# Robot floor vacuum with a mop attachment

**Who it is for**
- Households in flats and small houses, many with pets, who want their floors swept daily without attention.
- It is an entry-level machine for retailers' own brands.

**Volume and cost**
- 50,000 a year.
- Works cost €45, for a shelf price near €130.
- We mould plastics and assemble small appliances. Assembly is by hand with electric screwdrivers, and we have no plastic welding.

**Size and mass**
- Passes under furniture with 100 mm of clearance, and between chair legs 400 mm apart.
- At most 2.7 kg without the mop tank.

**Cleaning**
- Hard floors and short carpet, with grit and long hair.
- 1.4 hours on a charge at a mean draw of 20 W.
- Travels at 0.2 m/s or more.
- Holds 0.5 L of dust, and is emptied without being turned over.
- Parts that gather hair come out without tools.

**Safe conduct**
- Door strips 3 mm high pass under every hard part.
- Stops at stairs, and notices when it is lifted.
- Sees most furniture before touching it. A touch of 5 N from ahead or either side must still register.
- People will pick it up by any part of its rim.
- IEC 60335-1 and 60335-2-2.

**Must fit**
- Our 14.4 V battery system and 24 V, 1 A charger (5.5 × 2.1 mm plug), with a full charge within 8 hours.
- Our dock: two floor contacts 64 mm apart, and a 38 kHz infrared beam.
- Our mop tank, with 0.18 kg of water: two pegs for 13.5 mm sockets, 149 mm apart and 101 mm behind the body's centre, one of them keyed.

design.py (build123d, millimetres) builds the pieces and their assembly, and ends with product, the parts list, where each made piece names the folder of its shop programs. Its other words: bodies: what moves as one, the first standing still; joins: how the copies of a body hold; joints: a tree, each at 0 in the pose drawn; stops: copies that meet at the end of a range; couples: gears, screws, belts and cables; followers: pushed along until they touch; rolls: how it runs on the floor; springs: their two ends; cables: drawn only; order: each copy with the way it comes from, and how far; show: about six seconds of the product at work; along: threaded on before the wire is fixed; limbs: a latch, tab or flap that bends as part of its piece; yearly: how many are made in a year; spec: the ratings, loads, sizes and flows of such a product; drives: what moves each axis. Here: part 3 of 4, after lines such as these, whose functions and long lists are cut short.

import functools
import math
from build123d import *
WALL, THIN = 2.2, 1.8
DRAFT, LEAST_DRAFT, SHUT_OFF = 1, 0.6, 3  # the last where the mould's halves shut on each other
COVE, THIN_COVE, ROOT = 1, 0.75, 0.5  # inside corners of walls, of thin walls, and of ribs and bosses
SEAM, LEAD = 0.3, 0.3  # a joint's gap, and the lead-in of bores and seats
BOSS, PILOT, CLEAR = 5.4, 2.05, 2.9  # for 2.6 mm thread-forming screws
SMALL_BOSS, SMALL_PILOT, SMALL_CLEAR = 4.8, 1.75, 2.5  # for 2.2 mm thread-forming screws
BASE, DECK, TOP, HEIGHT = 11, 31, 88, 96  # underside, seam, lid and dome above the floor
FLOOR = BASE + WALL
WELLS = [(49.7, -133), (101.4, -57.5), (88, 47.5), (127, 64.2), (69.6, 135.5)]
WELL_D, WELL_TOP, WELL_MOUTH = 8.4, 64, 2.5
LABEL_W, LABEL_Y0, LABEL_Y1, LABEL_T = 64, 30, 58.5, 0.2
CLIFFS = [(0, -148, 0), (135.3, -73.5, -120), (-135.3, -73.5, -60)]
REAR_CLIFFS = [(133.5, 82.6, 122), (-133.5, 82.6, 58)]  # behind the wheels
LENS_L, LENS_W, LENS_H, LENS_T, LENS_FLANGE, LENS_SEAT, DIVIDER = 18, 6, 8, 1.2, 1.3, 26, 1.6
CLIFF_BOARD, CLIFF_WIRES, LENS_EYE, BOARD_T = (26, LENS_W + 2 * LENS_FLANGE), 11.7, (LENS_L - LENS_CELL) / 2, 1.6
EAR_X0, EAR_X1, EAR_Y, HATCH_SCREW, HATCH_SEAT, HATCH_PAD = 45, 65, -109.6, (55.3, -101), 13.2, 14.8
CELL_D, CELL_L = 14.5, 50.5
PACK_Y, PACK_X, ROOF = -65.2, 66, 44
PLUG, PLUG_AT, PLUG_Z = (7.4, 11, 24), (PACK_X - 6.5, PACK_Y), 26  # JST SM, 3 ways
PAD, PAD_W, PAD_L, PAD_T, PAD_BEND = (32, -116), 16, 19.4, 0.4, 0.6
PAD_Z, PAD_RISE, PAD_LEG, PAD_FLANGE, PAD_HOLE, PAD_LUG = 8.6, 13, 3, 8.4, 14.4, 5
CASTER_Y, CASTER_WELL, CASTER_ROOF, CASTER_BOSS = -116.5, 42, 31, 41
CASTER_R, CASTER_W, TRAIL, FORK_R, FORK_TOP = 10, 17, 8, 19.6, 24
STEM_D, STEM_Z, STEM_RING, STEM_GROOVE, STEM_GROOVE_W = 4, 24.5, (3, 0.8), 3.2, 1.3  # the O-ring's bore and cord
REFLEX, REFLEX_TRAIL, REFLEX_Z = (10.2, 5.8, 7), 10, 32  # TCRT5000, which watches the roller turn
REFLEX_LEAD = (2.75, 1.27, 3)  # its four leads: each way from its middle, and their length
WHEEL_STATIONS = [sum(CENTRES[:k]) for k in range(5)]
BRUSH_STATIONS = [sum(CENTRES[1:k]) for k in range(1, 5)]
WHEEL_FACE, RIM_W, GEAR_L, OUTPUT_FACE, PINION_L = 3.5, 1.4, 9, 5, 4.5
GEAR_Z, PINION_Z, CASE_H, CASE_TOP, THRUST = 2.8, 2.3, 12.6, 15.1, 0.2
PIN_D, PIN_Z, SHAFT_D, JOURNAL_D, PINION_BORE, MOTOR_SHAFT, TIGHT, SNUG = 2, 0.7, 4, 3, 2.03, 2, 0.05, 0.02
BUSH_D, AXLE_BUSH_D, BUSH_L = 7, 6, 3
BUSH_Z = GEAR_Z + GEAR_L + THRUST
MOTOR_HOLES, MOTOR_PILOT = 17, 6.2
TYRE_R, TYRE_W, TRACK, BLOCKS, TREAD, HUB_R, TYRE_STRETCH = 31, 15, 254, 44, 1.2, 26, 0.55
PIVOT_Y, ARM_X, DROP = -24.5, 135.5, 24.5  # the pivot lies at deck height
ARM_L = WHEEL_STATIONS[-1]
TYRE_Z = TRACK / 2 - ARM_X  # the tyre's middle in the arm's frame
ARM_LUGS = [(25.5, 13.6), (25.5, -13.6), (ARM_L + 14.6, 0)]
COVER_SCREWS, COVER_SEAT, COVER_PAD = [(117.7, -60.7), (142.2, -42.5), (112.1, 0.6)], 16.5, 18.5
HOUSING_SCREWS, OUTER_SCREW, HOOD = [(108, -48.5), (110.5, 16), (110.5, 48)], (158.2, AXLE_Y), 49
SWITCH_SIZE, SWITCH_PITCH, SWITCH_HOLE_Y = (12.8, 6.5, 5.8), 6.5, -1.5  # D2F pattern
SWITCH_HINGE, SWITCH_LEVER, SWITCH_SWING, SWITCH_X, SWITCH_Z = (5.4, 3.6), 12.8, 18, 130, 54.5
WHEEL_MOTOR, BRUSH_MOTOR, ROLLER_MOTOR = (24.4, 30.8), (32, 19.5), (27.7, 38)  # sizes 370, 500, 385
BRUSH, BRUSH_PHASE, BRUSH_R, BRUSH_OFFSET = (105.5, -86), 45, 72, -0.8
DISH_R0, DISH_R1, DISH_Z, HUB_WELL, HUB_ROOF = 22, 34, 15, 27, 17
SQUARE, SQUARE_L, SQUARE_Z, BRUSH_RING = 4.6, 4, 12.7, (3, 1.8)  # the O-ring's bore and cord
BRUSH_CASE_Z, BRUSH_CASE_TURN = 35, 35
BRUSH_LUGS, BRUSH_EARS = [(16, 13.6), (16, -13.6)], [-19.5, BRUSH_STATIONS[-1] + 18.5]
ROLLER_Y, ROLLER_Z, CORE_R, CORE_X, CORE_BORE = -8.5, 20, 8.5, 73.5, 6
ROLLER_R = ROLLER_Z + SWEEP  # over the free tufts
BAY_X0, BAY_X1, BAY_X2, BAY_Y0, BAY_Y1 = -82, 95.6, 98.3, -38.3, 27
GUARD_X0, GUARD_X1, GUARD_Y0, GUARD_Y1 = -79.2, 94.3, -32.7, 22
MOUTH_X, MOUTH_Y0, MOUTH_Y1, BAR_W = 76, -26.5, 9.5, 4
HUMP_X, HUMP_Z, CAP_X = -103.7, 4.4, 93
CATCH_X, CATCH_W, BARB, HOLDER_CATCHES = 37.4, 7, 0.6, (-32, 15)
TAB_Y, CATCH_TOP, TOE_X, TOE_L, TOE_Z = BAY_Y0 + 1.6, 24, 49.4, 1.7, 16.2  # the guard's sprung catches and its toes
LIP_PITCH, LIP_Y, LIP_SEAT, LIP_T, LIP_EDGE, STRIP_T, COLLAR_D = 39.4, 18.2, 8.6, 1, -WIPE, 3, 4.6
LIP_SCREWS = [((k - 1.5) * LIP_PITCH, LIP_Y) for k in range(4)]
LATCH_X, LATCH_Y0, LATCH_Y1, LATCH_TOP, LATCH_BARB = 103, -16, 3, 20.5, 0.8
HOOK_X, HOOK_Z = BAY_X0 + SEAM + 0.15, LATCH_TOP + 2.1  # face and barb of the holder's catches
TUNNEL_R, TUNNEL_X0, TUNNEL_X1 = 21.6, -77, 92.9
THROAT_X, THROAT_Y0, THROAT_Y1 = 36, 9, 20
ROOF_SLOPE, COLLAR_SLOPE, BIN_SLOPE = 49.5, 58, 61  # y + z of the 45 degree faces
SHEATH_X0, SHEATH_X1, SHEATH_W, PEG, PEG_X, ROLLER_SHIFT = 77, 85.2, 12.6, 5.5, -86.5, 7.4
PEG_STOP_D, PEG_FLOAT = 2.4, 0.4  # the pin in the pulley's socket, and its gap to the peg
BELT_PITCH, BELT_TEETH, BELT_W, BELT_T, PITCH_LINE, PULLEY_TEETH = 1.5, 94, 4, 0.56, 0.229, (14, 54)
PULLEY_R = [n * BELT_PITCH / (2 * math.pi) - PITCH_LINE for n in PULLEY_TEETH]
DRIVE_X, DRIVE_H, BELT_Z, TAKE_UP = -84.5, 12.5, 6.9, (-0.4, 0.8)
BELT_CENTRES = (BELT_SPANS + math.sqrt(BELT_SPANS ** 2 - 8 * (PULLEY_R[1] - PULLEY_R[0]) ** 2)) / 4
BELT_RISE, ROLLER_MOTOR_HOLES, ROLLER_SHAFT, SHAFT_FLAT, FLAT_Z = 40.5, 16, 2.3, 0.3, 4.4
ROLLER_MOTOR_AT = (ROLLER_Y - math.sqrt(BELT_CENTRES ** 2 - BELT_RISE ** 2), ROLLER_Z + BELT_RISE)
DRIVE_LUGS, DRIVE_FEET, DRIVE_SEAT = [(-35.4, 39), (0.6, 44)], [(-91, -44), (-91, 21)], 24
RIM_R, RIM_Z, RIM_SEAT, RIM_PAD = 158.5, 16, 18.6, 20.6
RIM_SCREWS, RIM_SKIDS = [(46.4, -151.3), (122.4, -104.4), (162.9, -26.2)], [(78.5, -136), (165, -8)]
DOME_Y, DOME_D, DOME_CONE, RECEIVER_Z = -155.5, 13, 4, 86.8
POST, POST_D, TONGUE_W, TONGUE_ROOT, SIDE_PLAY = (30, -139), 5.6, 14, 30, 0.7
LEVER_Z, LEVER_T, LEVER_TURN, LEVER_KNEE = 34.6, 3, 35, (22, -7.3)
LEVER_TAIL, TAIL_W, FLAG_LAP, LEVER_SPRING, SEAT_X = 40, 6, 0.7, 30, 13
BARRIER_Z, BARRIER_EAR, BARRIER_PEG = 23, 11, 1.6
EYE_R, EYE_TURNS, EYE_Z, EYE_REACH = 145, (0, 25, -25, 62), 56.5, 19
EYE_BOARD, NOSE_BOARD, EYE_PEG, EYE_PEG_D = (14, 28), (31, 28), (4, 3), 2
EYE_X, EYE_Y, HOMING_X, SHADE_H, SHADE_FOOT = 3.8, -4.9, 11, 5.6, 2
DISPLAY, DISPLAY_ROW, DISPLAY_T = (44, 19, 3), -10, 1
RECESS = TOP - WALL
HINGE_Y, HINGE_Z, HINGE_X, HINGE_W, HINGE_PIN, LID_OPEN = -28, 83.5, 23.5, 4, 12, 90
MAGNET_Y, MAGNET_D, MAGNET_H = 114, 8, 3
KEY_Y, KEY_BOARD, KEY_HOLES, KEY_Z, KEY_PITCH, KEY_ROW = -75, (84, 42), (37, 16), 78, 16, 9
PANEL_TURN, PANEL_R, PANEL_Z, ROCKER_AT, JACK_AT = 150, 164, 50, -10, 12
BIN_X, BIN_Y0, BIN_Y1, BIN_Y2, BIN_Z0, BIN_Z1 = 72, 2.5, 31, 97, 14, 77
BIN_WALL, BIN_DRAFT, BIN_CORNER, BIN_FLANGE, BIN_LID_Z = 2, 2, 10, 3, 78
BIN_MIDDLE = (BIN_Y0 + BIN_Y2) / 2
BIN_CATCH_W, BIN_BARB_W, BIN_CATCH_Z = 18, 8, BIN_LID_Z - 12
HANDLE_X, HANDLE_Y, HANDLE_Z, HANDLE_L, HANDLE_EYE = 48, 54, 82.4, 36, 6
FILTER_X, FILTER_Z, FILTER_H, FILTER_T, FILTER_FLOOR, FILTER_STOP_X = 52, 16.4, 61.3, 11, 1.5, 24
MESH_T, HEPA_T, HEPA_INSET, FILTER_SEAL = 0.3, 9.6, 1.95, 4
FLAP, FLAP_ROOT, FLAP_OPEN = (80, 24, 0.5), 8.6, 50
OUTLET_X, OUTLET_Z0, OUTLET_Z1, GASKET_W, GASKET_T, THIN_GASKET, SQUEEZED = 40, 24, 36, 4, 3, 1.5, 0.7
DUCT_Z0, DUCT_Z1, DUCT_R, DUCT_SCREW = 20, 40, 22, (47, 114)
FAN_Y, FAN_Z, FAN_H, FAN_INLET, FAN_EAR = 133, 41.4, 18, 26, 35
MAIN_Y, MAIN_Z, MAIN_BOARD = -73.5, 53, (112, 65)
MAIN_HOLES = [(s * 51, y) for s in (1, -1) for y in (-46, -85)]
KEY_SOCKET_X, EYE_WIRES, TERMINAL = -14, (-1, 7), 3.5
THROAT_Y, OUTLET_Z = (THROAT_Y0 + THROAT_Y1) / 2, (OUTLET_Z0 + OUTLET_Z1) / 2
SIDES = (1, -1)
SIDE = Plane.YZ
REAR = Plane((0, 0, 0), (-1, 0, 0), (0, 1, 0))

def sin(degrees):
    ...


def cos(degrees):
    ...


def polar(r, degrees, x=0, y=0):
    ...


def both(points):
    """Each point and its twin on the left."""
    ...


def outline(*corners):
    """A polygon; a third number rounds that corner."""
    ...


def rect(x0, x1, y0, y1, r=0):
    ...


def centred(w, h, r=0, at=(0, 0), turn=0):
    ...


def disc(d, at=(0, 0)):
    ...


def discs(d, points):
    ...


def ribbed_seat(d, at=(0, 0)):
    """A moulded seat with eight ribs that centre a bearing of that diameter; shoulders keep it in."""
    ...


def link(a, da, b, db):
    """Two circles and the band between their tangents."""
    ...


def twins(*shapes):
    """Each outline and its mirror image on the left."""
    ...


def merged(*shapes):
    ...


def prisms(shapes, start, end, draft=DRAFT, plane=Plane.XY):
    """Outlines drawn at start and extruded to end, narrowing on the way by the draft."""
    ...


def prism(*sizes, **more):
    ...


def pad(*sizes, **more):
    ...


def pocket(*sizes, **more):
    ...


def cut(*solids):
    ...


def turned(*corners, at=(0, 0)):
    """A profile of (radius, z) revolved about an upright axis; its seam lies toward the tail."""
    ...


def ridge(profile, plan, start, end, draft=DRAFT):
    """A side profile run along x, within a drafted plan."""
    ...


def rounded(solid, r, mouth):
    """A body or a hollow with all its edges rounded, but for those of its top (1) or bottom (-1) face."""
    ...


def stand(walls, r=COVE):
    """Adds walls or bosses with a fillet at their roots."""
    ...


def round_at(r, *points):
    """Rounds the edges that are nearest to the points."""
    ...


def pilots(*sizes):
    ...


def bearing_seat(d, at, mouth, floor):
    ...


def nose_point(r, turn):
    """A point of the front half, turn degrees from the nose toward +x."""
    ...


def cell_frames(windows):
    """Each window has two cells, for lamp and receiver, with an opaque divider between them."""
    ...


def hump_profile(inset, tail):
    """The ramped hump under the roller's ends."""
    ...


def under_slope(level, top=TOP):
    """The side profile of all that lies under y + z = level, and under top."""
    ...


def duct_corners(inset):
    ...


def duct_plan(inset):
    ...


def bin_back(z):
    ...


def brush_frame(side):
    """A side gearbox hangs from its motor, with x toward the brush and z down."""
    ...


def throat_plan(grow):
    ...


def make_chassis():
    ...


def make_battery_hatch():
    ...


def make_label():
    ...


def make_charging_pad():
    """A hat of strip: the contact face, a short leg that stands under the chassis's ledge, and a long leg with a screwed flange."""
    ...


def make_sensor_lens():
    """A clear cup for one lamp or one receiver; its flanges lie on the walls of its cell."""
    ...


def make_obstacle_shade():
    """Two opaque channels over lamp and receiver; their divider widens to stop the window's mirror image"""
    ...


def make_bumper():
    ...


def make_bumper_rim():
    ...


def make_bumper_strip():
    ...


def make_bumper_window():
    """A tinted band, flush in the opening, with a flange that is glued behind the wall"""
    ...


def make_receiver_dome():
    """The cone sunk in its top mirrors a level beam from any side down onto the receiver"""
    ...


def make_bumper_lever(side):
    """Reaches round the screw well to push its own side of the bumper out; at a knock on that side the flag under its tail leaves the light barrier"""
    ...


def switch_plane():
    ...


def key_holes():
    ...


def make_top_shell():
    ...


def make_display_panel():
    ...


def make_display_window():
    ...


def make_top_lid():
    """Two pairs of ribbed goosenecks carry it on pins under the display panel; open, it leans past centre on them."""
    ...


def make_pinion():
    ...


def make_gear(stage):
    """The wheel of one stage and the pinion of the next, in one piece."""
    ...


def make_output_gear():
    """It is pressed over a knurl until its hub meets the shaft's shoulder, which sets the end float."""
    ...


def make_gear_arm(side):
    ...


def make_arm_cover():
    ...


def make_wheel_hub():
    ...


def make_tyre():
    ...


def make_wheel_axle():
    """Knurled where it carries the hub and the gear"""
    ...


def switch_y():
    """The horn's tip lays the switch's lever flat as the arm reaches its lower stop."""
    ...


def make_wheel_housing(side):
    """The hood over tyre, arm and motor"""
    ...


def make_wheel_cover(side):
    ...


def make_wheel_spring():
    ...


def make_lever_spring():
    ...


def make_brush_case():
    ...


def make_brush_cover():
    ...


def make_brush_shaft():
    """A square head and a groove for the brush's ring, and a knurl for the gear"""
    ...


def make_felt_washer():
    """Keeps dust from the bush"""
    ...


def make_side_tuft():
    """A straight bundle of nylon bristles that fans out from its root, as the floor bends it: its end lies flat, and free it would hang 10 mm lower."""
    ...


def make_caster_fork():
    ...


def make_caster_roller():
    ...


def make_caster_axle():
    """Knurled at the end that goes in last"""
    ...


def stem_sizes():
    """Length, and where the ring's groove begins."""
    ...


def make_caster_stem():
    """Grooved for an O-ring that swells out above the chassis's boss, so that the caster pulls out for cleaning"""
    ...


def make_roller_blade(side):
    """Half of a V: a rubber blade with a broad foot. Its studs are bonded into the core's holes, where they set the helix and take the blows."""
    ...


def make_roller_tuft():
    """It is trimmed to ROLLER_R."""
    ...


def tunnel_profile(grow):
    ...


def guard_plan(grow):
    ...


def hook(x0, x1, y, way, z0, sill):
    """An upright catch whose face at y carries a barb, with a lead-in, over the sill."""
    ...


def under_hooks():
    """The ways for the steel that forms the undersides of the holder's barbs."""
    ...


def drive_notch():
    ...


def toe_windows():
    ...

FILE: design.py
def make_roller_holder():
    right, seat = BAY_X2 - SEAM, SHEATH_W / 2 + 0.15
    flange = lambda end, r: rect(BAY_X0 + SEAM, end, BAY_Y0 + SEAM, BAY_Y1 - SEAM, r)
    latch = outline((BAY_X1 - 1.5, BASE), (BAY_X1 - 1.3, LATCH_TOP - 0.5, 2.4), (LATCH_X - 2.6, LATCH_TOP - 0.5, 2.4), (LATCH_X - 0.6, FLOOR + 3.2),
                    (LATCH_X + LATCH_BARB, FLOOR + 0.6), (LATCH_X + LATCH_BARB, FLOOR + 0.1), (LATCH_X - 0.2, FLOOR + 0.1), (LATCH_X - 0.3, BASE - 1), (LATCH_X - 1.7, BASE - 1), (LATCH_X - 1.9, FLOOR + 2.2),
                    (LATCH_X - 3.7, LATCH_TOP - 1.7, 1.2), (BAY_X1 - 0.1, LATCH_TOP - 1.7, 1.2), (BAY_X1 - 0.3, BASE))
    with BuildPart() as holder:
        # Tunnel on its flange, throat and the sheath's seat
        pad(flange(right, COVE), FLOOR, FLOOR + 2, 0)
        stand(rounded(ridge(tunnel_profile(2), rect(TUNNEL_X0 - 2, TUNNEL_X1 + 1.7, -60, 60), FLOOR + 1, TOP), COVE + 1.5, -1))
        pocket(rect(BAY_X1 - 5, right + 1, -60, 60) - flange(BAY_X1 - SEAM, COVE), FLOOR, FLOOR + 3, 0)
        pad(flange(right, 0.4), BASE, FLOOR, 0)
        add(ridge(hump_profile(0, 17), rect(BAY_X0 + SEAM, GUARD_X0 - SEAM, -40, 40), BASE, 0))
        add(ridge(under_slope(ROOF_SLOPE - SEAM), throat_plan(2.2), ROLLER_Z - 1, TOP))
        cut(rounded(ridge(tunnel_profile(0), rect(TUNNEL_X0, TUNNEL_X1 + 0.2, -60, 60), BASE, TOP), COVE, -1))
        pocket(throat_plan(0), ROLLER_Z - 2, TOP, LEAST_DRAFT)
        rib = tunnel_profile(1) - outline((ROLLER_Y - seat - 0.3, 0), (ROLLER_Y + seat + 0.3, 0), (ROLLER_Y + seat, ROLLER_Z + seat), (ROLLER_Y - seat, ROLLER_Z + seat))
        add(ridge(rib.face(), rect(SHEATH_X1 - 2.1, SHEATH_X1 + 0.2, -60, 60), ROOF, FLOOR + 1))
        round_at(ROOT, *((x, ROLLER_Y, ROLLER_Z + TUNNEL_R) for x in (SHEATH_X1 - 2.1, SHEATH_X1 + 0.2)))
        cut(drive_notch(), *toe_windows())
        pocket(guard_plan(SEAM), BASE, FLOOR, 0)
        # Latch on the right, catches on the left, sills for the guard's catches and toes
        pocket(rect(BAY_X1 - SEAM, right + 1, LATCH_Y0 + 0.5, LATCH_Y1 - 0.5), BASE, FLOOR + 3, 0)
        pocket(rect(GUARD_X1, BAY_X1, LATCH_Y0 + 0.5, LATCH_Y1 - 0.5), BASE, FLOOR, 0)  # room for the guard's gate mark
        pad(latch, -LATCH_Y1 + 5.5, -LATCH_Y0 - 5.5, 0, Plane.XZ)
        cut(*under_hooks(), *(extrude(way.faces().sort_by(Axis.Z)[0], FLOOR, mode=Mode.PRIVATE) for way in under_hooks()))
        add([Rot(0, 0, 90) * hook(y - CATCH_W / 2, y + CATCH_W / 2, -HOOK_X, 1, FLOOR + 1, HOOK_Z) for y in HOLDER_CATCHES])
        pocket(twins(rect(CATCH_X - 4, CATCH_X + 4, TAB_Y - SEAM, GUARD_Y0 + 0.45)), BASE, FLOOR + 3, 0)
    return holder.part


def guard_catch():
    """A hairpin spring. The barb on its free leg lies on the holder's front sill, and a finger pushes the leg's end back to free it."""
    front, back, sill, tip = TAB_Y, GUARD_Y0 + 0.2, FLOOR + 2.1, TAB_Y - SEAM - BARB
    return outline((back, BASE + 1), (back - 0.2, CATCH_TOP, 1.5), (front + 0.6, CATCH_TOP, 1.5), (front + 0.25, sill + 3.3), (tip, sill + 0.6), (tip, sill), (front - 0.05, sill), (front + 0.05, BASE - 1.6),
                   (front + 1.05, BASE - 1.6), (front + 1.3, sill), (front + 1.7, CATCH_TOP - 1.15, 0.5), (back - 1.35, CATCH_TOP - 1.15, 0.5), (back - 1.2, BASE + 1))


def make_roller_guard():
    """Its two toes are hooked over the holder's rear sills, and its front is swung up until both catches click."""
    seat, sill = SHEATH_W / 2 + 0.15, TOE_Z + 0.1
    toe = outline((GUARD_Y1 - THIN, FLOOR), (GUARD_Y1, FLOOR), (GUARD_Y1, sill), (GUARD_Y1 + TOE_L, sill), (GUARD_Y1 + TOE_L, sill + 0.8), (GUARD_Y1 + 0.6, sill + 2), (GUARD_Y1 - THIN + 0.1, sill + 2))
    with BuildPart() as guard:
        pad(guard_plan(0), BASE, FLOOR, 0)
        add([ridge(hump_profile(0, 21), f, BASE, 0) for f in (rect(GUARD_X0, -MOUTH_X, -40, 40), rect(MOUTH_X, CAP_X, -40, 40), rect(-BAR_W / 2, BAR_W / 2, -40, 40))])
        pad(rect(-MOUTH_X - 1, MOUTH_X + 1, MOUTH_Y1, GUARD_Y1), BASE, LIP_SEAT, 2)
        pad(rect(-MOUTH_X - 1, MOUTH_X + 1, MOUTH_Y0 - 3.2, MOUTH_Y0), BASE, LIP_SEAT + 0.4, 0)
        pocket(twins(rect(BAR_W / 2, MOUTH_X, MOUTH_Y0, MOUTH_Y1)), BASE - 0.5, FLOOR, 0)
        pocket(rect(-MOUTH_X, MOUTH_X, MOUTH_Y1 - 1, GUARD_Y1 - THIN), FLOOR, LIP_SEAT + THIN, 0)
        pocket(twins(rect(0, MOUTH_X, MOUTH_Y1, GUARD_Y1 + 1)), 0, LIP_SEAT, 0)
        cut(ridge(hump_profile(THIN, 21), rect(MOUTH_X + THIN, CAP_X - THIN, -40, 40), FLOOR + 3, 0), prism(hump_profile(THIN + 1.2, MOUTH_Y1 + 5), -BAR_W, BAR_W, 0, SIDE))
        cut(*(ridge(disc(2 * ROLLER_R + 1, (ROLLER_Y, ROLLER_Z)), f, FLOOR, 0) for f in twins(rect(BAR_W / 2 - 0.2, MOUTH_X + 0.2, -40, 40))))
        cut(ridge(disc(2 * CORE_R + 6.4, (ROLLER_Y, ROLLER_Z)), rect(TUNNEL_X0 - 0.2, MOUTH_X + 3, -40, 40), FLOOR + 1, 0))
        cut(prism(rect(-0.6, 0.6, MOUTH_Y0 + 3, MOUTH_Y1 - 2), 0, BASE, 0) - prism(hump_profile(0.6, 21), -1, 1, 0, SIDE))  # the groove along the middle bar
        pocket([*twins(rect(CATCH_X - 3.9, CATCH_X + 3.9, TAB_Y - 1, GUARD_Y0 - 1)), rect(BAY_X1 - 1.8, BAY_X1, LATCH_Y0 + 5, LATCH_Y1 - 5)], BASE, FLOOR, 0)
        pocket(twins(rect(CATCH_X - 3.9, CATCH_X + 3.9, TAB_Y - 1, GUARD_Y0 + 1)), BASE, BASE + 0.7, 0)
        # Cradle and stop for the sheath, bosses, catches and toes
        pad(rect(SHEATH_X1 - 5, SHEATH_X1 - 3, ROLLER_Y - 5, ROLLER_Y + 5), HUMP_Z + 1, ROLLER_Z - seat)
        pad(rect(SHEATH_X1 + 0.3, SHEATH_X1 + 2.3, ROLLER_Y - 6, ROLLER_Y + 6), HUMP_Z + 1, ROLLER_Z - 2, LEAST_DRAFT)
        pad(discs(BOSS, LIP_SCREWS), LIP_SEAT + 1, LIP_SEAT + 8)
        pilots(LIP_SCREWS, LIP_SEAT, LIP_SEAT + 6.8)
        add([prism(guard_catch(), -99, 99, 0, SIDE) & (prism(f, FLOOR, 0) + prism(f, FLOOR, DECK, SHUT_OFF)) for f in twins(centred(CATCH_W, 99, 0, (CATCH_X, 0)))])
        add([ridge(toe, f, FLOOR, DECK, SHUT_OFF) for f in twins(centred(CATCH_W, 99, 0, (TOE_X, 0)))])
    return guard.part


def make_lip_strip():
    top = LIP_SEAT - LIP_T
    with BuildPart() as strip:
        pad(outline((MOUTH_Y1 + 1.6, top), (MOUTH_Y1 + 1.6, top - STRIP_T + 0.1), (GUARD_Y1, top - STRIP_T + 0.1, 2), (GUARD_Y1, top)), SEAM - MOUTH_X, MOUTH_X - SEAM, 0, SIDE)
        pad(discs(COLLAR_D, LIP_SCREWS), top, LIP_SEAT, 0)  # the screws draw these, not the rubber, onto the guard
        pocket(discs(5.3, LIP_SCREWS), 0, top - 1.3, 0)
        pocket(discs(CLEAR, LIP_SCREWS), 0, LIP_SEAT, 0)
    return strip.part


def make_rubber_lip():
    top = LIP_SEAT - LIP_T
    section = outline((GUARD_Y1, LIP_SEAT), (MOUTH_Y1 + 0.4, LIP_SEAT), (MOUTH_Y1, LIP_EDGE), (MOUTH_Y1 + 0.9, LIP_EDGE), (MOUTH_Y1 + 1.55, top), (GUARD_Y1, top))
    with BuildPart() as lip:
        pad(section, SEAM - MOUTH_X, MOUTH_X - SEAM, 0, SIDE)
        pocket(discs(COLLAR_D, LIP_SCREWS), 0, BASE, 0)
    return lip.part


# Roller drive; its frame has x toward the nose, y up and z outboard

def drive_point(y, z):
    return -y, z


def drive_plan(inset):
    roller, motor = drive_point(ROLLER_Y, ROLLER_Z), drive_point(*ROLLER_MOTOR_AT)
    return link(roller, 33.6 - 2 * inset, motor, 28.6 - 2 * inset)


def drive_outline():
    lugs = [link(drive_point(*p), SMALL_BOSS + 0.4, drive_point(-16, 42), SMALL_BOSS + 0.4) for p in DRIVE_LUGS]
    return (merged(drive_plan(0), *lugs) & rect(-50, 50, FLOOR + 0.4, TOP)).face()


def foot_holes():
    return [prism(disc(CLEAR, (y, DRIVE_X - x)), DRIVE_SEAT - 1, DRIVE_SEAT + 3.5, 0, REAR) for x, y in DRIVE_FEET]


def take_up_slot(d, at):
    """The motor slides away from the roller to tension the belt, and its two screws clamp it."""
    turn = math.degrees(math.asin(BELT_RISE / BELT_CENTRES))
    return link(polar(TAKE_UP[0], turn, *at), d, polar(TAKE_UP[1], turn, *at), d)


def make_belt_case():
    roller, motor, lugs = drive_point(ROLLER_Y, ROLLER_Z), drive_point(*ROLLER_MOTOR_AT), [drive_point(*p) for p in DRIVE_LUGS]
    with BuildPart() as case:
        pad(drive_outline(), DRIVE_H, 0, -LEAST_DRAFT)
        pad(rect(-DRIVE_FEET[1][1] - 4, -DRIVE_FEET[0][1] + 4, DRIVE_SEAT, DRIVE_SEAT + 2.4), 0, DRIVE_H - 1.5, LEAST_DRAFT)
        cut(rounded(prism(drive_plan(THIN), DRIVE_H, 2, LEAST_DRAFT), COVE, 1))
        pad(disc(22.6, roller), 0, 6, LEAST_DRAFT)
        pocket(ribbed_seat(19, roller), 6, 1, 0)
        cut(turned((0, 6), (9.8, 6), (9.65, 4.1), (9.3, 3.6), (0, 3.6), at=roller))
        pocket(disc(16, roller), 1, 0, 5)
        pocket([take_up_slot(10.1, motor), *(take_up_slot(2.7, (motor[0] + s * ROLLER_MOTOR_HOLES / 2, motor[1])) for s in SIDES)], 0, 2, 0)
        pilots(lugs, DRIVE_H, 1.5, SMALL_PILOT)
        cut(*foot_holes())
    return case.part


def make_belt_cover():
    roller, lugs = drive_point(ROLLER_Y, ROLLER_Z), [drive_point(*p) for p in DRIVE_LUGS]
    with BuildPart() as cover:
        pad(drive_outline(), DRIVE_H, DRIVE_H + 2, 0)
        pad(disc(10.4, roller), DRIVE_H + 2, DRIVE_H + 4, 0)
        pad((drive_plan(THIN + 0.05) - drive_plan(THIN + 1.05)) & rect(-50, 50, FLOOR + 0.6, TOP), DRIVE_H, DRIVE_H - 1.4, 0)  # this lip centres the stub bearing on the main one
        bearing_seat(7, roller, DRIVE_H, DRIVE_H + 3)
        pocket([disc(5, roller), *discs(SMALL_CLEAR, lugs)], DRIVE_H, DRIVE_H + 4, 0)
    return cover.part


def pulley_plan(k):
    """1.5GT grooves."""
    return (disc(2 * PULLEY_R[k]) - [link(polar(PULLEY_R[k] - 0.16, a), 0.84, polar(PULLEY_R[k] + 1, a), 1.05) for a in (360 * (n + 0.5) / PULLEY_TEETH[k] for n in range(PULLEY_TEETH[k]))]).face()


def flatted(d):
    """The section of a shaft with a flat."""
    return (disc(d) & rect(-d, d / 2 - SHAFT_FLAT, -d, d)).face()


def make_motor_pulley():
    """Keyed by the shaft's flat, and shut in between the flat's step and the cover."""
    with BuildPart() as pulley:
        pad(pulley_plan(0), BELT_Z - 1, DRIVE_H - 0.6, 0)
        pad(disc(9), BELT_Z - 1.2, BELT_Z - 0.2, 0)
        pad(disc(6), BELT_Z - 1.2, FLAT_Z, 0)
        pocket(flatted(ROLLER_SHAFT - TIGHT), 0, DRIVE_H, 0)
    return pulley.part


def make_roller_pulley():
    """Its flange guides the belt's outer edge, and the motor pulley's the inner."""
    mouth, floor, top = DRIVE_X - BAY_X0 + 0.4, BELT_Z - 0.6, DRIVE_H - 0.5
    with BuildPart() as pulley:
        pad(pulley_plan(1), BELT_Z - 0.5, top, 0)
        pad(disc(2 * PULLEY_R[1] + 1.5), BELT_Z + BELT_W + 0.2, top, 0)
        pocket(disc(2 * PULLEY_R[1] - 4.4) - disc(5), top, BELT_Z + 1.4, 0)
        add(turned((0, mouth), (4.7, mouth), (5.02, mouth + 0.5), (5.02, 6), (6.3, 6), (6.3, BELT_Z), (0, BELT_Z)))
        add(turned((0, top), (2.1, top), (2.1, DRIVE_H), (1.52, DRIVE_H), (1.52, DRIVE_H + 2.6), (1.2, DRIVE_H + 3), (0, DRIVE_H + 3)))
        pocket(centred(PEG + 0.3, PEG + 0.3, 0.6), mouth, floor, LEAST_DRAFT)
        pad(disc(PEG_STOP_D), floor, DRIVE_X - PEG_X + PEG_FLOAT)  # takes the roller's end thrust, and keeps its sheath in the holder's rib
    return pulley.part


def make_belt():
    roller, motor = drive_point(ROLLER_Y, ROLLER_Z), drive_point(*ROLLER_MOTOR_AT)
    loop = lambda grow: link(roller, 2 * (PULLEY_R[1] + grow), motor, 2 * (PULLEY_R[0] + grow))
    with BuildPart() as belt:
        pad(loop(BELT_T) - loop(0.01), BELT_Z, BELT_Z + BELT_W, 0)
    return belt.part


# Bin, duct and blower

def bin_plan(grow):
    return rect(-BIN_X - grow, BIN_X + grow, BIN_Y0 - grow, BIN_Y2 + grow, BIN_CORNER + grow)


def bin_body(inset):
    slope, front = BIN_SLOPE + inset * math.sqrt(2), BIN_Y1 + inset
    r = COVE + BIN_WALL - inset
    side = outline((front + 0.6, BIN_Z0 + inset, r + 1), (front, slope - front, 2 + inset), (slope - TOP, TOP), (150, TOP), (150, BIN_Z0 + inset))
    return rounded((prism(side, -200, 200, 0, SIDE) & prism(bin_plan(-inset), BIN_Z1, 0, BIN_DRAFT)).solid(), r, 1)


def outlet_room(y0, y1):
    return prism(rect(-OUTLET_X, OUTLET_X, OUTLET_Z0, OUTLET_Z1, 3), y0, y1, -DRAFT, REAR)


def filter_face(z):
    """The filter leans with the bin's back, onto which stops on floor and lid press its seal."""
    return bin_back(z) - BIN_WALL - (FILTER_FLOOR + MESH_T + HEPA_T + FILTER_SEAL * SQUEEZED) / cos(BIN_DRAFT)


def filter_stops(profile, start, end):
    return [ridge(profile, f, start, end) for f in twins(centred(THIN, 300, 0, (FILTER_STOP_X, 0)))]


def make_bin():
    floor, foot = BIN_Z0 + BIN_WALL, filter_face(FILTER_Z) - 0.05
    guide = rect(FILTER_X + SEAM, FILTER_X + SEAM + 2.6, foot + 5, BIN_Y2 + 2)
    with BuildPart() as bin_:
        add(bin_body(0))
        stand(prism(bin_plan(BIN_FLANGE), BIN_Z1, BIN_Z1 - 2, 0))
        pad(twins(*(rect(BIN_X - 1.5, BIN_X + BIN_FLANGE, y - 0.9, y + 0.9) for y in (BIN_MIDDLE + s * (BIN_BARB_W / 2 - 1.2) for s in SIDES))), BIN_Z1 - 2, BIN_CATCH_Z + 0.05, LEAST_DRAFT)  # the lid's barbs lie under these ribs
        cut(bin_body(BIN_WALL))
        add([s & bin_body(1) for s in prisms(twins(guide), BIN_Z0, BIN_Z1 - 3, LEAST_DRAFT)])
        fillet(edges(Select.NEW).filter_by(lambda e: e.length > FILTER_H / 2), ROOT)
        add(filter_stops(outline((foot, floor - 1), (foot - 0.05, floor + 2.5), (foot - 2, floor + 6), (foot - 3.2, floor + 6), (foot - 7, floor - 1)), floor - 1, floor + 7))
        pocket(rect(-THROAT_X, THROAT_X, THROAT_Y0, THROAT_Y1, 2), DECK, BIN_Z1, 0)
        cut(outlet_room(BIN_Y2 - 4.2, BIN_Y2 + 1))
    return bin_.part


def handle_bores():
    return [prism(disc(SMALL_CLEAR - 0.1, (HANDLE_Y, HANDLE_Z)), s * (HANDLE_X - 7), s * (HANDLE_X + 6), 0, SIDE) for s in SIDES]


def over_barbs():
    """The ways for the steel that forms the barbs' top faces."""
    edge, half = BIN_X + BIN_FLANGE, BIN_BARB_W / 2 + 0.1
    between_leaves = prism(centred(2 * edge + 1.1, 300), BIN_LID_Z + 2, BIN_CATCH_Z, LEAST_DRAFT)
    return [(way & between_leaves).solid() for way in prisms(twins(rect(edge - BARB - 0.2, edge + 1, BIN_MIDDLE - half, BIN_MIDDLE + half)), BIN_CATCH_Z, BIN_LID_Z + 2, -SHUT_OFF)]


def make_bin_lid():
    top, edge, middle = BIN_LID_Z + 2, BIN_X + BIN_FLANGE, BIN_MIDDLE
    lug = outline((HANDLE_Y - 3.2, top - 1), (HANDLE_Y - 2.8, RECESS - 0.1, 2.4), (HANDLE_Y + 2.8, RECESS - 0.1, 2.4), (HANDLE_Y + 3.2, top - 1))  # by these the top lid holds the bin on its seals
    head = filter_face(BIN_LID_Z) - 0.05
    stop = outline((head + 0.03, top - 1), (head - 0.13, BIN_LID_Z - 3.7), (head - 2.2, BIN_LID_Z - 7.5), (head - 3.4, BIN_LID_Z - 7.5), (head - 8, top - 1))
    tip = edge - 0.1 - BARB
    barb = outline((edge + 1.55, BIN_CATCH_Z), (tip, BIN_CATCH_Z), (tip, BIN_CATCH_Z - 0.6), (edge + 0.25, BIN_CATCH_Z - 2.8), (edge + 0.3, BIN_CATCH_Z - 5.5), (edge + 1.48, BIN_CATCH_Z - 5.5))
    with BuildPart() as lid:
        pad(merged(bin_plan(BIN_FLANGE), rect(-edge - 1.7, edge + 1.7, middle - 16, middle + 16)), BIN_LID_Z, top, 0)
        pad((bin_plan(-BIN_WALL - SEAM) - bin_plan(-BIN_WALL - 1.6)) & rect(-99, 99, 0, head - 4), BIN_LID_Z, BIN_Z1 - 1.5, 0)
        add(filter_stops(stop, top - 1, BIN_LID_Z - 8))
        add([ridge(lug, f, top - 1, TOP) for f in twins(rect(HANDLE_X + SEAM, HANDLE_X + 2.7, 0, 99))])
        # Each catch is a long leaf with a barb and a tail for the finger
        pad(twins(rect(edge + 0.2, edge + 1.7, middle - BIN_CATCH_W / 2, middle + BIN_CATCH_W / 2)), BIN_LID_Z, BIN_CATCH_Z, LEAST_DRAFT)
        cut(*over_barbs())
        pad(twins(barb), -middle - BIN_BARB_W / 2, -middle + BIN_BARB_W / 2, 0, Plane.XZ)
        cut(*handle_bores())
    return lid.part


def make_bin_handle():
    bail = rect(-HANDLE_X, HANDLE_X, HANDLE_Y - HANDLE_L, HANDLE_Y + 20, 14) - rect(4 - HANDLE_X, HANDLE_X - 4, HANDLE_Y - HANDLE_L + 8, 200, 10)
    with BuildPart() as handle:
        pad(bail & rect(-99, 99, 0, HANDLE_Y), HANDLE_Z, HANDLE_Z + 1.5, 0)
        pad(bail & rect(-99, 99, 0, HANDLE_Y), HANDLE_Z, BIN_LID_Z + 2.1, 0)
        add([prism(disc(4.5, (HANDLE_Y, HANDLE_Z)), s * (HANDLE_X - HANDLE_EYE), s * HANDLE_X, 0, SIDE) for s in SIDES])
        pocket(disc(SMALL_PILOT, (HANDLE_Y, HANDLE_Z)), -99, 99, 0, SIDE)
    return handle.part


def filter_plan(inset):
    return rect(inset - FILTER_X, FILTER_X - inset, inset, FILTER_H - inset)


def make_filter_frame():
    """The mesh is bonded to its bars and washed with it; the pleated filter lifts out of it."""
    with BuildPart() as frame:
        pad(filter_plan(0), FILTER_T, 0, LEAST_DRAFT)
        pocket(filter_plan(HEPA_INSET - 0.35), FILTER_T, FILTER_FLOOR, LEAST_DRAFT)
        pocket([rect(x - 10.8, x + 10.8, y, y + 25.5, 2) for x in (-36, -12, 12, 36) for y in (4, 31.8)], 0, FILTER_FLOOR, 0)
    return frame.part


def make_mesh():
    with BuildPart() as mesh:
        pad(filter_plan(HEPA_INSET), 0, MESH_T, 0)
    return mesh.part


def make_hepa():
    pleats = [(x * 2.5, 0.6 if x % 2 else 8.4) for x in range(-19, 20)]
    with BuildPart() as hepa:
        pad(filter_plan(HEPA_INSET) - filter_plan(HEPA_INSET + GASKET_W), 0, HEPA_T, 0)
        pad(outline(*pleats, *((x, z + 0.8) for x, z in pleats[::-1])), -3, 3 - FILTER_H, 0, Plane.XZ)
    return hepa.part


def gasket_outlines():
    """Outside and inside of each seal of soft PU foam, as width, length and corner radius, and its thickness."""
    throat = (THROAT_Y1 - THROAT_Y0) * math.sqrt(2)
    ring = lambda w, h, r, wide, t: ((w + 2 * wide, h + 2 * wide, r + wide), (w, h, r), t)
    return {"mouth": ring(2 * THROAT_X, throat, 2, 3.6, GASKET_T), "outlet": ring(2 * OUTLET_X, OUTLET_Z1 - OUTLET_Z0, 3, GASKET_W - 0.2, GASKET_T),
            "lid": ring(2 * BIN_X - 3, BIN_Y2 - BIN_Y0 - 3, BIN_CORNER - 1.5, 3.4, THIN_GASKET), "fan": ring(FAN_INLET, FAN_INLET, FAN_INLET / 2, GASKET_W, 2),
            "filter": ring(2 * (FILTER_X - HEPA_INSET - GASKET_W), FILTER_H - 2 * (HEPA_INSET + GASKET_W), 1, GASKET_W, FILTER_SEAL)}


def make_gasket(name):
    outside, inside, thickness = gasket_outlines()[name]
    with BuildPart() as gasket:
        pad(disc(outside[0]) - disc(inside[0]) if name == "fan" else centred(*outside) - centred(*inside), 0, thickness, 0)
    return gasket.part


def duct_gasket_corners():
    return duct_corners(-0.5), duct_corners(2.7)


def make_duct_gasket():
    outside, inside = duct_gasket_corners()
    with BuildPart() as gasket:
        pad(outline(*outside) - outline(*inside), 0, THIN_GASKET, 0)
    return gasket.part


def make_flap():
    with BuildPart() as flap:
        with BuildSketch():
            RectangleRounded(*FLAP[:2], 2)
        extrude(amount=FLAP[2])
    return flap.part


def duct_body(inset):
    front = lambda z: bin_back(z) + GASKET_T * SQUEEZED + inset
    side = outline((front(0), 0), (200, 0), (200, DUCT_Z1 - inset), (front(DUCT_Z1 - inset), DUCT_Z1 - inset))
    return (prism(side, -99, 99, 0, SIDE) & prism(duct_plan(inset), DUCT_Z0, TOP - 20)).solid()


def make_duct():
    """A hood that is sealed on the chassis's coaming and carries the blower."""
    ears = both([(FAN_EAR, FAN_Y)])
    with BuildPart() as duct:
        add(duct_body(0))
        round_at(COVE + 2, (0, FAN_Y + DUCT_R, DUCT_Z1))
        pad([link(p, 8, (p[0] * 0.6, p[1]), 12) for p in both([DUCT_SCREW])], DUCT_Z0 + 2, DUCT_Z0 + 4, 0)
        pad(discs(BOSS + 0.6, ears), DUCT_Z0 + 2, FAN_Z, LEAST_DRAFT)
        pad([link(p, 1.8, (p[0] * 0.6, p[1]), 1.8) for p in ears], DUCT_Z0 + 2, DUCT_Z1, LEAST_DRAFT)
        cut(rounded(duct_body(2), COVE, -1))
        pocket(disc(FAN_INLET, (0, FAN_Y)), DUCT_Z1 - 3, FAN_Z, 0)
        pocket(discs(CLEAR, both([DUCT_SCREW])), DUCT_Z0, DUCT_Z0 + 5, 0)
        pilots(ears, FAN_Z, DUCT_Z0 + 3.5)
        cut(outlet_room(BIN_Y2 + 3.4, BIN_Y2 - 2))
    return duct.part


# Bare boards

def board_holes(name):
    return {"main": [(x, y - MAIN_Y) for x, y in MAIN_HOLES], "key": [(x, y - KEY_Y) for x, y in key_holes()], "eye": [(0, 0)], "nose": [(0, 0)], "cliff": []}[name]


def board_pegs(name):
    return both([EYE_PEG]) if name in ("eye", "nose") else []


def board_outline(name):
    """x0, x1, y0, y1."""
    w, h = {"main": MAIN_BOARD, "key": KEY_BOARD, "eye": EYE_BOARD, "nose": NOSE_BOARD, "cliff": CLIFF_BOARD}[name]
    shift = h / 2 - EYE_REACH if board_pegs(name) else 0
    return -w / 2, w / 2, shift - h / 2, shift + h / 2


def board_hole_d(name):
    return CLEAR if name == "main" else SMALL_CLEAR


def make_board(name):
    with BuildPart() as board:
        extrude(rect(*board_outline(name)), BOARD_T, dir=(0, 0, 1))
        if board_holes(name):
            with Locations(*board_holes(name)):
                Hole(board_hole_d(name) / 2)
        if board_pegs(name):
            with Locations(*board_pegs(name)):
                Hole(EYE_PEG_D / 2 + 0.05)
    return board.part


# Bought parts

def pan_head(d, high):
    add(turned((0, 0), (d / 2, 0), (d / 2, high * 0.55), (d * 0.34, high, d * 0.12), (0, high)))
    pocket(merged(centred(d * 0.56, d * 0.14), centred(d * 0.14, d * 0.56)), high, high * 0.4, 0)


def make_tapping_screw(d, length):
    with BuildPart() as screw:
        pan_head(1.9 * d, 0.83 * d)
        add(turned((0, 0), (d / 2, 0), (d / 2, 0.8 * d - length), (0.1 * d, -length), (0, -length)))
    return screw.part


def make_machine_screw(d, length):
    with BuildPart() as screw:
        pan_head(2 * d, 0.82 * d)
        add(turned((0, 0), (d / 2, 0), (d / 2, 0.25 - length), (d / 2 - 0.25, -length), (0, -length)))
    return screw.part


def make_dowel(length):
    r = PIN_D / 2
    with BuildPart() as dowel:
        add(turned((0, 0), (r - 0.2, 0), (r, 0.2), (r, length - 0.2), (r - 0.2, length), (0, length)))
    return dowel.part


def make_ring(bore, outside, width):
    """A washer, bush, magnet or bearing ring."""
    with BuildPart() as ring:
        extrude(disc(outside) - disc(bore) if bore else disc(outside), width, dir=(0, 0, 1))
    return ring.part


def make_bearing_ring(size, outer):
    bore, outside, width = size
    between = bore + (outside - bore) * 0.32
    return make_ring(between + 0.1, outside, width) if outer else make_ring(bore, between, width)


def make_o_ring(bore, cord):
    with BuildPart() as ring:
        Torus((bore + cord) / 2, cord / 2)
    return ring.part


def make_motor(size, pilot, shaft, holes, thread, encoder=False):
    """The can, face at z = 0, with its terminals or its Hall board."""
    d, length = size
    with BuildPart() as can:
        add(turned((0, 1.6), (pilot / 2, 1.6), (pilot / 2, 0), (d / 2, 0, 0.8), (d / 2, -length, 0.6), (0, -length)))
        if encoder:
            pad(disc(20), -length, -length - 1.2, 0)
            pad(centred(13, 4.5, 0, (0, encoder * 7.4)), -length - 1.2, -length - 3.6, 0)
        else:
            pad(disc(8), -length, -length - 1.5, 0)
            pad([centred(2.4, 0.5, 0, (s * TERMINAL, d / 2 - 4)) for s in SIDES], -length, -length - 3, 0)
        pocket(disc(shaft + 0.06), 2, -length - 1.2 if encoder else 1 - length, 0)
        pocket([disc(thread, (0, s * holes / 2)) for s in SIDES], 0, -3.5, 0)
    return can.part


def make_motor_shaft(size, shaft, reach, encoder=False, flat=False):
    """The rotor's shaft, with the encoder's magnet disc or a flat."""
    with BuildPart() as rotor:
        pad(disc(shaft), FLAT_Z if flat else reach, -size[1] - 1.5 if encoder else 1.1 - size[1], 0)
        if flat:
            pad(flatted(shaft), FLAT_Z, reach, 0)
        if encoder:
            pad(disc(9), -size[1] - 1.4, -size[1] - 3.4, 0)
    return rotor.part


def volute(inset):
    spiral = [polar(24 - inset + 7 * k / 10, 60 + 30 * k) for k in range(11)]
    mouth = [spiral[-1], (spiral[-1][0], 27 + inset), (spiral[0][0] + 2 + inset * 2, 27 + inset), spiral[0]]
    return Face(Wire([Edge.make_spline([Vector(*p) for p in spiral]), *(Edge.make_line(a, b) for a, b in zip(mouth, mouth[1:]))]))


def make_blower():
    with BuildPart() as blower:
        pad(volute(0), 0, FAN_H, 0)
        pad(link((-FAN_EAR, 0), 7.5, (FAN_EAR, 0), 7.5), 0, 2, 0)
        pad(disc(28), FAN_H, FAN_H + 9, 0)
        pad(centred(22, 20, 3), FAN_H + 9, FAN_H + 10.2, 0)
        pocket(volute(1.5), 1.5, FAN_H - 1.5, 0)
        pocket([disc(FAN_INLET), *discs(CLEAR, both([(FAN_EAR, 0)]))], 0, 2, 0)
        pocket(disc(3.06), FAN_H - 2, FAN_H + 8, 0)
    return blower.part


def make_impeller():
    with BuildPart() as impeller:
        pad(disc(42), FAN_H - 3.4, FAN_H - 2, 0)
        pad([Rot(0, 0, 40 * k) * outline((9, 0), (19.6, -6), (19.2, -6.8), (8.8, -0.9)) for k in range(9)], FAN_H - 3.4, 3, 0)
        pad(disc(3), FAN_H - 2, FAN_H + 7.9, 0)
    return impeller.part


def make_battery():
    cells = [disc(CELL_D + 0.2, (i * CELL_D, k * CELL_D / 2)) for i in (-1, 0, 1) for k in SIDES]
    with BuildPart() as pack:
        pad(merged(*cells, centred(2 * CELL_D + 9, CELL_D + 9)), -CELL_L - 1, CELL_L + 1, 0, SIDE)
    return pack.part


def make_drop_switch():
    w, deep, high = SWITCH_SIZE
    with BuildPart() as switch:
        pad(centred(w, deep), 0, high, 0)
        pad([centred(0.9, 3, 0, (k * 5.08, -deep / 2 - 1.5)) for k in (-1, 0, 1)], high / 2 - 0.2, high / 2 + 0.2, 0)
        add([prism(disc(1.6, SWITCH_HINGE), z, z + 1, 0) for z in (0, high - 1)])
        pocket([disc(0.66, SWITCH_HINGE), *(disc(2.1, (s * SWITCH_PITCH / 2, SWITCH_HOLE_Y)) for s in SIDES)], 0, high, 0)
    return switch.part


def make_switch_lever():
    with BuildPart() as lever:
        pad(disc(0.6, SWITCH_HINGE), 0, SWITCH_SIZE[2], 0)
        pad(Pos(*SWITCH_HINGE) * Rot(0, 0, -SWITCH_SWING) * rect(-SWITCH_LEVER, 0, -0.15, 0.15), 1.1, SWITCH_SIZE[2] - 1.1, 0)
    return lever.part


def wings(half, top, wide):
    """The two sprung barbs, along x, that keep a panel part in its cut-out."""
    return prisms(twins(outline((half - 0.2, top), (half + 0.6, top), (half - 0.2, top - 4))), -wide / 2, wide / 2, 0, Plane.XZ)


def make_battery_plug():
    """Socket and plug, mated: the plug pulls off downward, in the battery's bay."""
    roof = ROOF - PLUG_Z
    with BuildPart() as plug:
        pad(centred(*PLUG[:2]), 0, PLUG[2], 0)
        pad(centred(PLUG[0], PLUG[1] + 3), roof + WALL, roof + WALL + 1, 0)
        add([Rot(0, 0, 90) * wing for wing in wings(PLUG[1] / 2, roof - 0.1, 4)])
    return plug.part


def make_light_barrier():
    with BuildPart() as barrier:
        pad(centred(6, 13), 0, 9.5, 0)
        pad(link((0, 0), 6, (BARRIER_EAR, 0), 6), 0, 2, 0)
        pad(disc(BARRIER_PEG - 0.05), 0, -2, 0)
        pocket(centred(8, 5.4), 10, 3, 0)
        pocket(disc(SMALL_CLEAR, (BARRIER_EAR, 0)), 0, 2, 0)
    return barrier.part


def make_reflex_sensor():
    """Lamp and receiver look down from one opaque body, its leads cut short."""
    with BuildPart() as sensor:
        pad(centred(*REFLEX[:2]), 0, REFLEX[2], 0)
        pad(discs(2.9, both([(2.2, 0)])), 0, -0.6, 10)
        pad([centred(0.5, 0.5, 0, (n * REFLEX_LEAD[0], s * REFLEX_LEAD[1])) for n in (-1, 1) for s in SIDES], REFLEX[2], REFLEX[2] + REFLEX_LEAD[2], 0)
    return sensor.part


def make_diode():
    """A 3 mm infrared lamp or receiver, its leads cut short."""
    with BuildPart() as diode:
        add(turned((0, 0), (1.9, 0), (1.9, 1), (1.5, 1), (1.5, 5.1, 1.4), (0, 5.1)))
        pad([centred(0.5, 0.5, 0, (s * 1.25, 0)) for s in SIDES], 0, -3, 0)
    return diode.part


def make_dock_receiver():
    with BuildPart() as receiver:
        pad(disc(6.2), 0, 4, 0)
        pad(centred(5, 0.5), 0, -4, 0)
    return receiver.part


def make_rocker():
    with BuildPart() as rocker:
        pad(centred(21, 15, 0.8), 0, 2, 0)
        pad(centred(19, 12.7), 0, -11, 0)
        add(wings(19 / 2, -WALL - 0.1, 4))
        pad([centred(0.8, 4.8, 0, (s * 3.5, 0)) for s in SIDES], -11, -17, 0)
        pad(outline((-8.3, 2), (8.3, 2), (8.3, 5), (0, 3.2), (-8.3, 3)), -5, 5, 0, Plane.XZ)
    return rocker.part


def make_jack():
    with BuildPart() as jack:
        add(turned((0, -13), (3.25, -13), (3.25, -8), (4, -8), (4, 0), (5, 0), (5, 2), (2.85, 2), (2.85, -7), (1.05, -7), (1.05, 0.5), (0, 0.5)))
    return jack.part


def make_jack_nut():
    with BuildPart() as nut:
        with BuildSketch():
            RegularPolygon(6.5, 6, major_radius=False)
            Circle(4, mode=Mode.SUBTRACT)
        extrude(amount=4)
    return nut.part


# Where the pieces sit

OVER = Rot(180, 0, 0)
ROLLER_FRAME = Plane((0, ROLLER_Y, ROLLER_Z), (0, 0, -1), (1, 0, 0)).location
DRIVE_FRAME = Plane((DRIVE_X, 0, 0), (0, -1, 0), (-1, 0, 0)).location
DRIVEN, DRIVER = (DRIVE_FRAME * Pos(*drive_point(*p)) for p in ((ROLLER_Y, ROLLER_Z), ROLLER_MOTOR_AT))
ROLLER_MOTOR_FRAME = DRIVER * Rot(0, 0, -90)
FILTER_FRAME = Plane((0, filter_face(FILTER_Z), FILTER_Z), (-1, 0, 0), (0, cos(BIN_DRAFT), -sin(BIN_DRAFT))).location
FLAP_FRAME = Plane((0, THROAT_Y - 0.3, BIN_SLOPE + BIN_WALL * math.sqrt(2) - THROAT_Y + 0.3), (1, 0, 0), (0, 1, 1)).location
SPRING_Y, SPRING_AT = POST[1] + LEVER_SPRING, LEVER_Z + LEVER_T / 2
WHEEL_BEARING, PULLEY_BEARING, STUB_BEARING = (4, 9, 4), (10, 19, 5), (3, 7, 3)


def arm_frame(side):
    return Plane((side * ARM_X, PIVOT_Y, DECK), (0, 1, 0), (side, 0, 0)).location


def along_x(x, y, z, side=1):
    return Plane((x, y, z), (0, 1, 0), (side, 0, 0)).location


def on_pin(station, over):
    return Pos(station, 0, GEAR_Z + GEAR_L) * OVER if over else Pos(station, 0, GEAR_Z)


def from_above(points, z):
    return [Pos(*p, z) for p in points]


def from_below(points, z):
    return [Pos(*p, z) * OVER for p in points]


def switch_frame(side):
    return Pos(side * SWITCH_X, switch_y(), SWITCH_Z + SWITCH_SIZE[2] * (side < 0)) * (Rot(0, 0, 180) if side > 0 else OVER)


def eye_frame(turn):
    return Pos(*nose_point(EYE_R, turn), EYE_Z) * Rot(0, 0, turn)


def cliff_frame(x, y, turn):
    return Pos(x, y, LENS_SEAT + LENS_T + BOARD_T) * Rot(0, 0, turn) * OVER


def brush_motor_frame(side):
    return brush_frame(side) * Rot(0, 0, 90 + 90 * side)


def hub_frame(side):
    return Pos(side * BRUSH[0], BRUSH[1]) * Rot(0, 0, BRUSH_PHASE)

if __name__ == "__main__":
    arms, boxes = [arm_frame(s) for s in SIDES], [brush_frame(s) for s in SIDES]
    wheels = [a * Pos(ARM_L, 0, TYRE_Z) for a in arms]
    trains = [(a, WHEEL_STATIONS, ARM_LUGS) for a in arms] + [(b, BRUSH_STATIONS, BRUSH_LUGS) for b in boxes]
    long_screw, screw, small_screw, short_screw, thin_screw = (make_tapping_screw(*size) for size in ((2.6, 10), (2.6, 8), (2.2, 8), (2.2, 6.5), (2, 10)))
    pinion, first_gear, second_gear, third_gear, output_gear = make_pinion(), make_gear(1), make_gear(2), make_gear(3), make_output_gear()
    arm_cover, hub, tyre, axle, wheel_spring, lever_spring = make_arm_cover(), make_wheel_hub(), make_tyre(), make_wheel_axle(), make_wheel_spring(), make_lever_spring()
    brush_case, brush_cover, brush_shaft, side_tuft, roller_tuft = make_brush_case(), make_brush_cover(), make_brush_shaft(), make_side_tuft(), make_roller_tuft()
    right_blade, left_blade, contact, lens, cliff_board, eye_board = make_roller_blade(1), make_roller_blade(-1), make_charging_pad(), make_sensor_lens(), make_board("cliff"), make_board("eye")
    wheel_motor, wheel_rotor = make_motor(WHEEL_MOTOR, MOTOR_PILOT, MOTOR_SHAFT, MOTOR_HOLES, 2, True), make_motor_shaft(WHEEL_MOTOR, MOTOR_SHAFT, PINION_Z + PINION_L + 0.3, True)
    brush_motor, brush_rotor = make_motor(BRUSH_MOTOR, MOTOR_PILOT, MOTOR_SHAFT, MOTOR_HOLES, 2), make_motor_shaft(BRUSH_MOTOR, MOTOR_SHAFT, PINION_Z + PINION_L + 0.3)
    outer_684, inner_684, bush, felt = make_bearing_ring(WHEEL_BEARING, True), make_bearing_ring(WHEEL_BEARING, False), make_ring(SHAFT_D + 0.05, BUSH_D, BUSH_L), make_felt_washer()
    gear_pin, hinge_pin, m2, m25, washer, magnet = make_dowel(13), make_dowel(HINGE_PIN), make_machine_screw(2, 4), make_machine_screw(2.5, 5), make_ring(3.2, 7, 0.5), make_ring(0, MAGNET_D, MAGNET_H)
    drop_switch, switch_lever, barrier, diode, brush_ring = make_drop_switch(), make_switch_lever(), make_light_barrier(), make_diode(), make_o_ring(*BRUSH_RING)
    shade, axle_bush = make_obstacle_shade(), make_ring(JOURNAL_D + 0.05, AXLE_BUSH_D, BUSH_L)
    seats_684 = [a * Pos(ARM_L, 0, -4) for a in arms] + [along_x(SHEATH_X1 - 5.2, ROLLER_Y, ROLLER_Z)]
    assembly = Compound(children=[
        Location() * make_chassis(),  # Chassis-1
        Location() * make_top_shell(),  # Top shell-1
        Location() * make_display_panel(),  # Display panel-1
        Pos(0, KEY_Y + DISPLAY_ROW, TOP - DISPLAY_T) * make_display_window(),  # Display window-1
        Location() * make_top_lid(),  # Top lid-1
        *[along_x(s * (HINGE_X - HINGE_PIN / 2), HINGE_Y, HINGE_Z, s) * hinge_pin for s in SIDES],  # Lid pin
        *[Pos(0, MAGNET_Y, z) * magnet for z in (RECESS - 2 * MAGNET_H - 0.2, RECESS - MAGNET_H)],  # Magnet
        *[p * long_screw for p in from_below(both(WELLS), WELL_TOP - 2)],  # Shell screw
        Location() * make_battery_hatch(),  # Battery hatch-1
        *[p * screw for p in from_below(both([HATCH_SCREW]), HATCH_SEAT)],  # Hatch screw
        Pos(0, PACK_Y, FLOOR + 1.5 + CELL_D) * make_battery(),  # Battery-1
        Pos(*PLUG_AT, PLUG_Z) * make_battery_plug(),  # Battery plug-1
        Pos(0, (LABEL_Y0 + LABEL_Y1) / 2, BASE + 0.4 - LABEL_T) * make_label(),  # Label-1
        *[p * contact for p in from_above(both([PAD]), PAD_Z)],  # Charging pad
        *[p * short_screw for p in from_above(both([(PAD[0], PAD[1] - PAD_HOLE)]), PAD_Z + PAD_RISE)],  # Pad screw
        *[Pos(0, 0, LENS_SEAT) * c * lens for c in cell_frames(CLIFFS + REAR_CLIFFS)],  # Sensor lens
        *[cliff_frame(*c) * cliff_board for c in CLIFFS + REAR_CLIFFS],  # Cliff board
        eye_frame(0) * make_board("nose"),  # Nose board-1
        *[eye_frame(a) * eye_board for a in EYE_TURNS[1:]],  # Obstacle board
        *[eye_frame(a) * Pos(0, 0, BOARD_T) * shade for a in EYE_TURNS],  # Obstacle shade
        *[eye_frame(a) * Pos(0, 0, BOARD_T + SHADE_FOOT) * small_screw for a in EYE_TURNS],  # Obstacle board screw
        Pos(0, MAIN_Y, MAIN_Z) * make_board("main"),  # Main board-1
        *[p * screw for p in from_above(MAIN_HOLES, MAIN_Z + BOARD_T)],  # Main board screw
        Pos(0, KEY_Y, KEY_Z - BOARD_T) * make_board("key"),  # Key board-1
        *[p * small_screw for p in from_below(key_holes(), KEY_Z - BOARD_T)],  # Key board screw
        switch_plane().location * Pos(ROCKER_AT, 0) * make_rocker(),  # Power switch-1
        switch_plane().location * Pos(JACK_AT, 0) * make_jack(),  # Charging jack-1
        switch_plane().location * Pos(JACK_AT, 0, -WALL - 4) * make_jack_nut(),  # Jack nut-1
        Location() * make_bumper(),  # Bumper-1
        Location() * make_bumper_rim(),  # Bumper rim-1
        *[p * small_screw for p in from_below(both(RIM_SCREWS), RIM_SEAT)],  # Rim screw
        Location() * make_bumper_strip(),  # Bumper strip-1
        Location() * make_bumper_window(),  # Bumper window-1
        Pos(0, DOME_Y, TOP) * make_receiver_dome(),  # Receiver dome-1
        Pos(0, DOME_Y, RECEIVER_Z) * make_dock_receiver(),  # Dock receiver-1
        Pos(*POST, LEVER_Z) * make_bumper_lever(1),  # Right bumper lever-1
        Pos(-POST[0], POST[1], LEVER_Z) * make_bumper_lever(-1),  # Left bumper lever-1
        *[along_x(s * SEAT_X, SPRING_Y, SPRING_AT, s) * lever_spring for s in SIDES],  # Lever spring
        *[p * washer for p in from_above(both([POST]), LEVER_Z + LEVER_T + SEAM)],  # Post washer
        *[p * screw for p in from_above(both([POST]), LEVER_Z + LEVER_T + SEAM + 0.5)],  # Post screw
        *[Pos(s * POST[0], POST[1] + LEVER_TAIL, BARRIER_Z) * Rot(0, 0, 90 - 90 * s) * barrier for s in SIDES],  # Light barrier
        *[p * small_screw for p in from_above(both([(POST[0] + BARRIER_EAR, POST[1] + LEVER_TAIL)]), BARRIER_Z + 2)],  # Barrier screw
        Pos(0, CASTER_Y) * make_caster_fork(),  # Caster fork-1
        along_x(0, CASTER_Y + TRAIL, CASTER_R) * make_caster_roller(),  # Caster roller-1
        along_x(-12, CASTER_Y + TRAIL, CASTER_R) * make_caster_axle(),  # Caster axle-1
        Pos(0, CASTER_Y, STEM_Z) * make_caster_stem(),  # Caster stem-1
        Pos(0, CASTER_Y, STEM_Z + stem_sizes()[1] + STEM_RING[1] / 2) * make_o_ring(*STEM_RING),  # Caster ring-1
        Pos(0, CASTER_Y + REFLEX_TRAIL, REFLEX_Z) * make_reflex_sensor(),  # Caster sensor-1
        Location() * make_wheel_housing(1),  # Right wheel housing-1
        Location() * make_wheel_housing(-1),  # Left wheel housing-1
        *[p * long_screw for p in from_above(both([*HOUSING_SCREWS, OUTER_SCREW]), DECK + 2)],  # Housing screw
        Location() * make_wheel_cover(1),  # Right wheel cover-1
        Location() * make_wheel_cover(-1),  # Left wheel cover-1
        *[p * long_screw for p in from_below(both(COVER_SCREWS), COVER_SEAT)],  # Wheel cover screw
        arms[0] * make_gear_arm(1),  # Right gear arm-1
        arms[1] * make_gear_arm(-1),  # Left gear arm-1
        *[a * arm_cover for a in arms],  # Arm cover
        *[a * Rot(0, 0, 90 - 90 * s) * wheel_motor for a, s in zip(arms, SIDES)],  # Wheel motor
        *[a * wheel_rotor for a in arms],  # Wheel motor shaft
        *[f * Pos(0, s * MOTOR_HOLES / 2, THIN) * m2 for f in arms + boxes for s in SIDES],  # Motor screw
        *[f * Pos(0, 0, PINION_Z) * pinion for f in arms + boxes],  # Pinion
        *[f * Pos(x, 0, PIN_Z) * gear_pin for f, stations, _ in trains for x in stations[1:-1]],  # Gear pin
        *[a * on_pin(WHEEL_STATIONS[1], False) * first_gear for a in arms],  # First gear
        *[f * on_pin(stations[-3], k < 2) * second_gear for k, (f, stations, _) in enumerate(trains)],  # Second gear
        *[f * on_pin(stations[-2], k > 1) * third_gear for k, (f, stations, _) in enumerate(trains)],  # Third gear
        *[f * on_pin(stations[-1], k < 2) * output_gear for k, (f, stations, _) in enumerate(trains)],  # Output gear
        *[f * Pos(*p, CASE_TOP - 1.2) * small_screw for f, _, lugs in trains for p in lugs],  # Gear cover screw
        *[a * Pos(ARM_L, 0, BUSH_Z) * axle_bush for a in arms],  # Axle bush
        *[b * Pos(BRUSH_STATIONS[-1], 0, BRUSH_CASE_Z - HUB_ROOF - BUSH_L) * bush for b in boxes],  # Bush
        *[p * outer_684 for p in seats_684],  # Bearing outer ring
        *[p * inner_684 for p in seats_684],  # Bearing inner ring
        *[w * Pos(0, 0, 1.2 - TYRE_W / 2) * axle for w in wheels],  # Wheel axle
        *[w * hub for w in wheels],  # Wheel hub
        *[w * tyre for w in wheels],  # Tyre
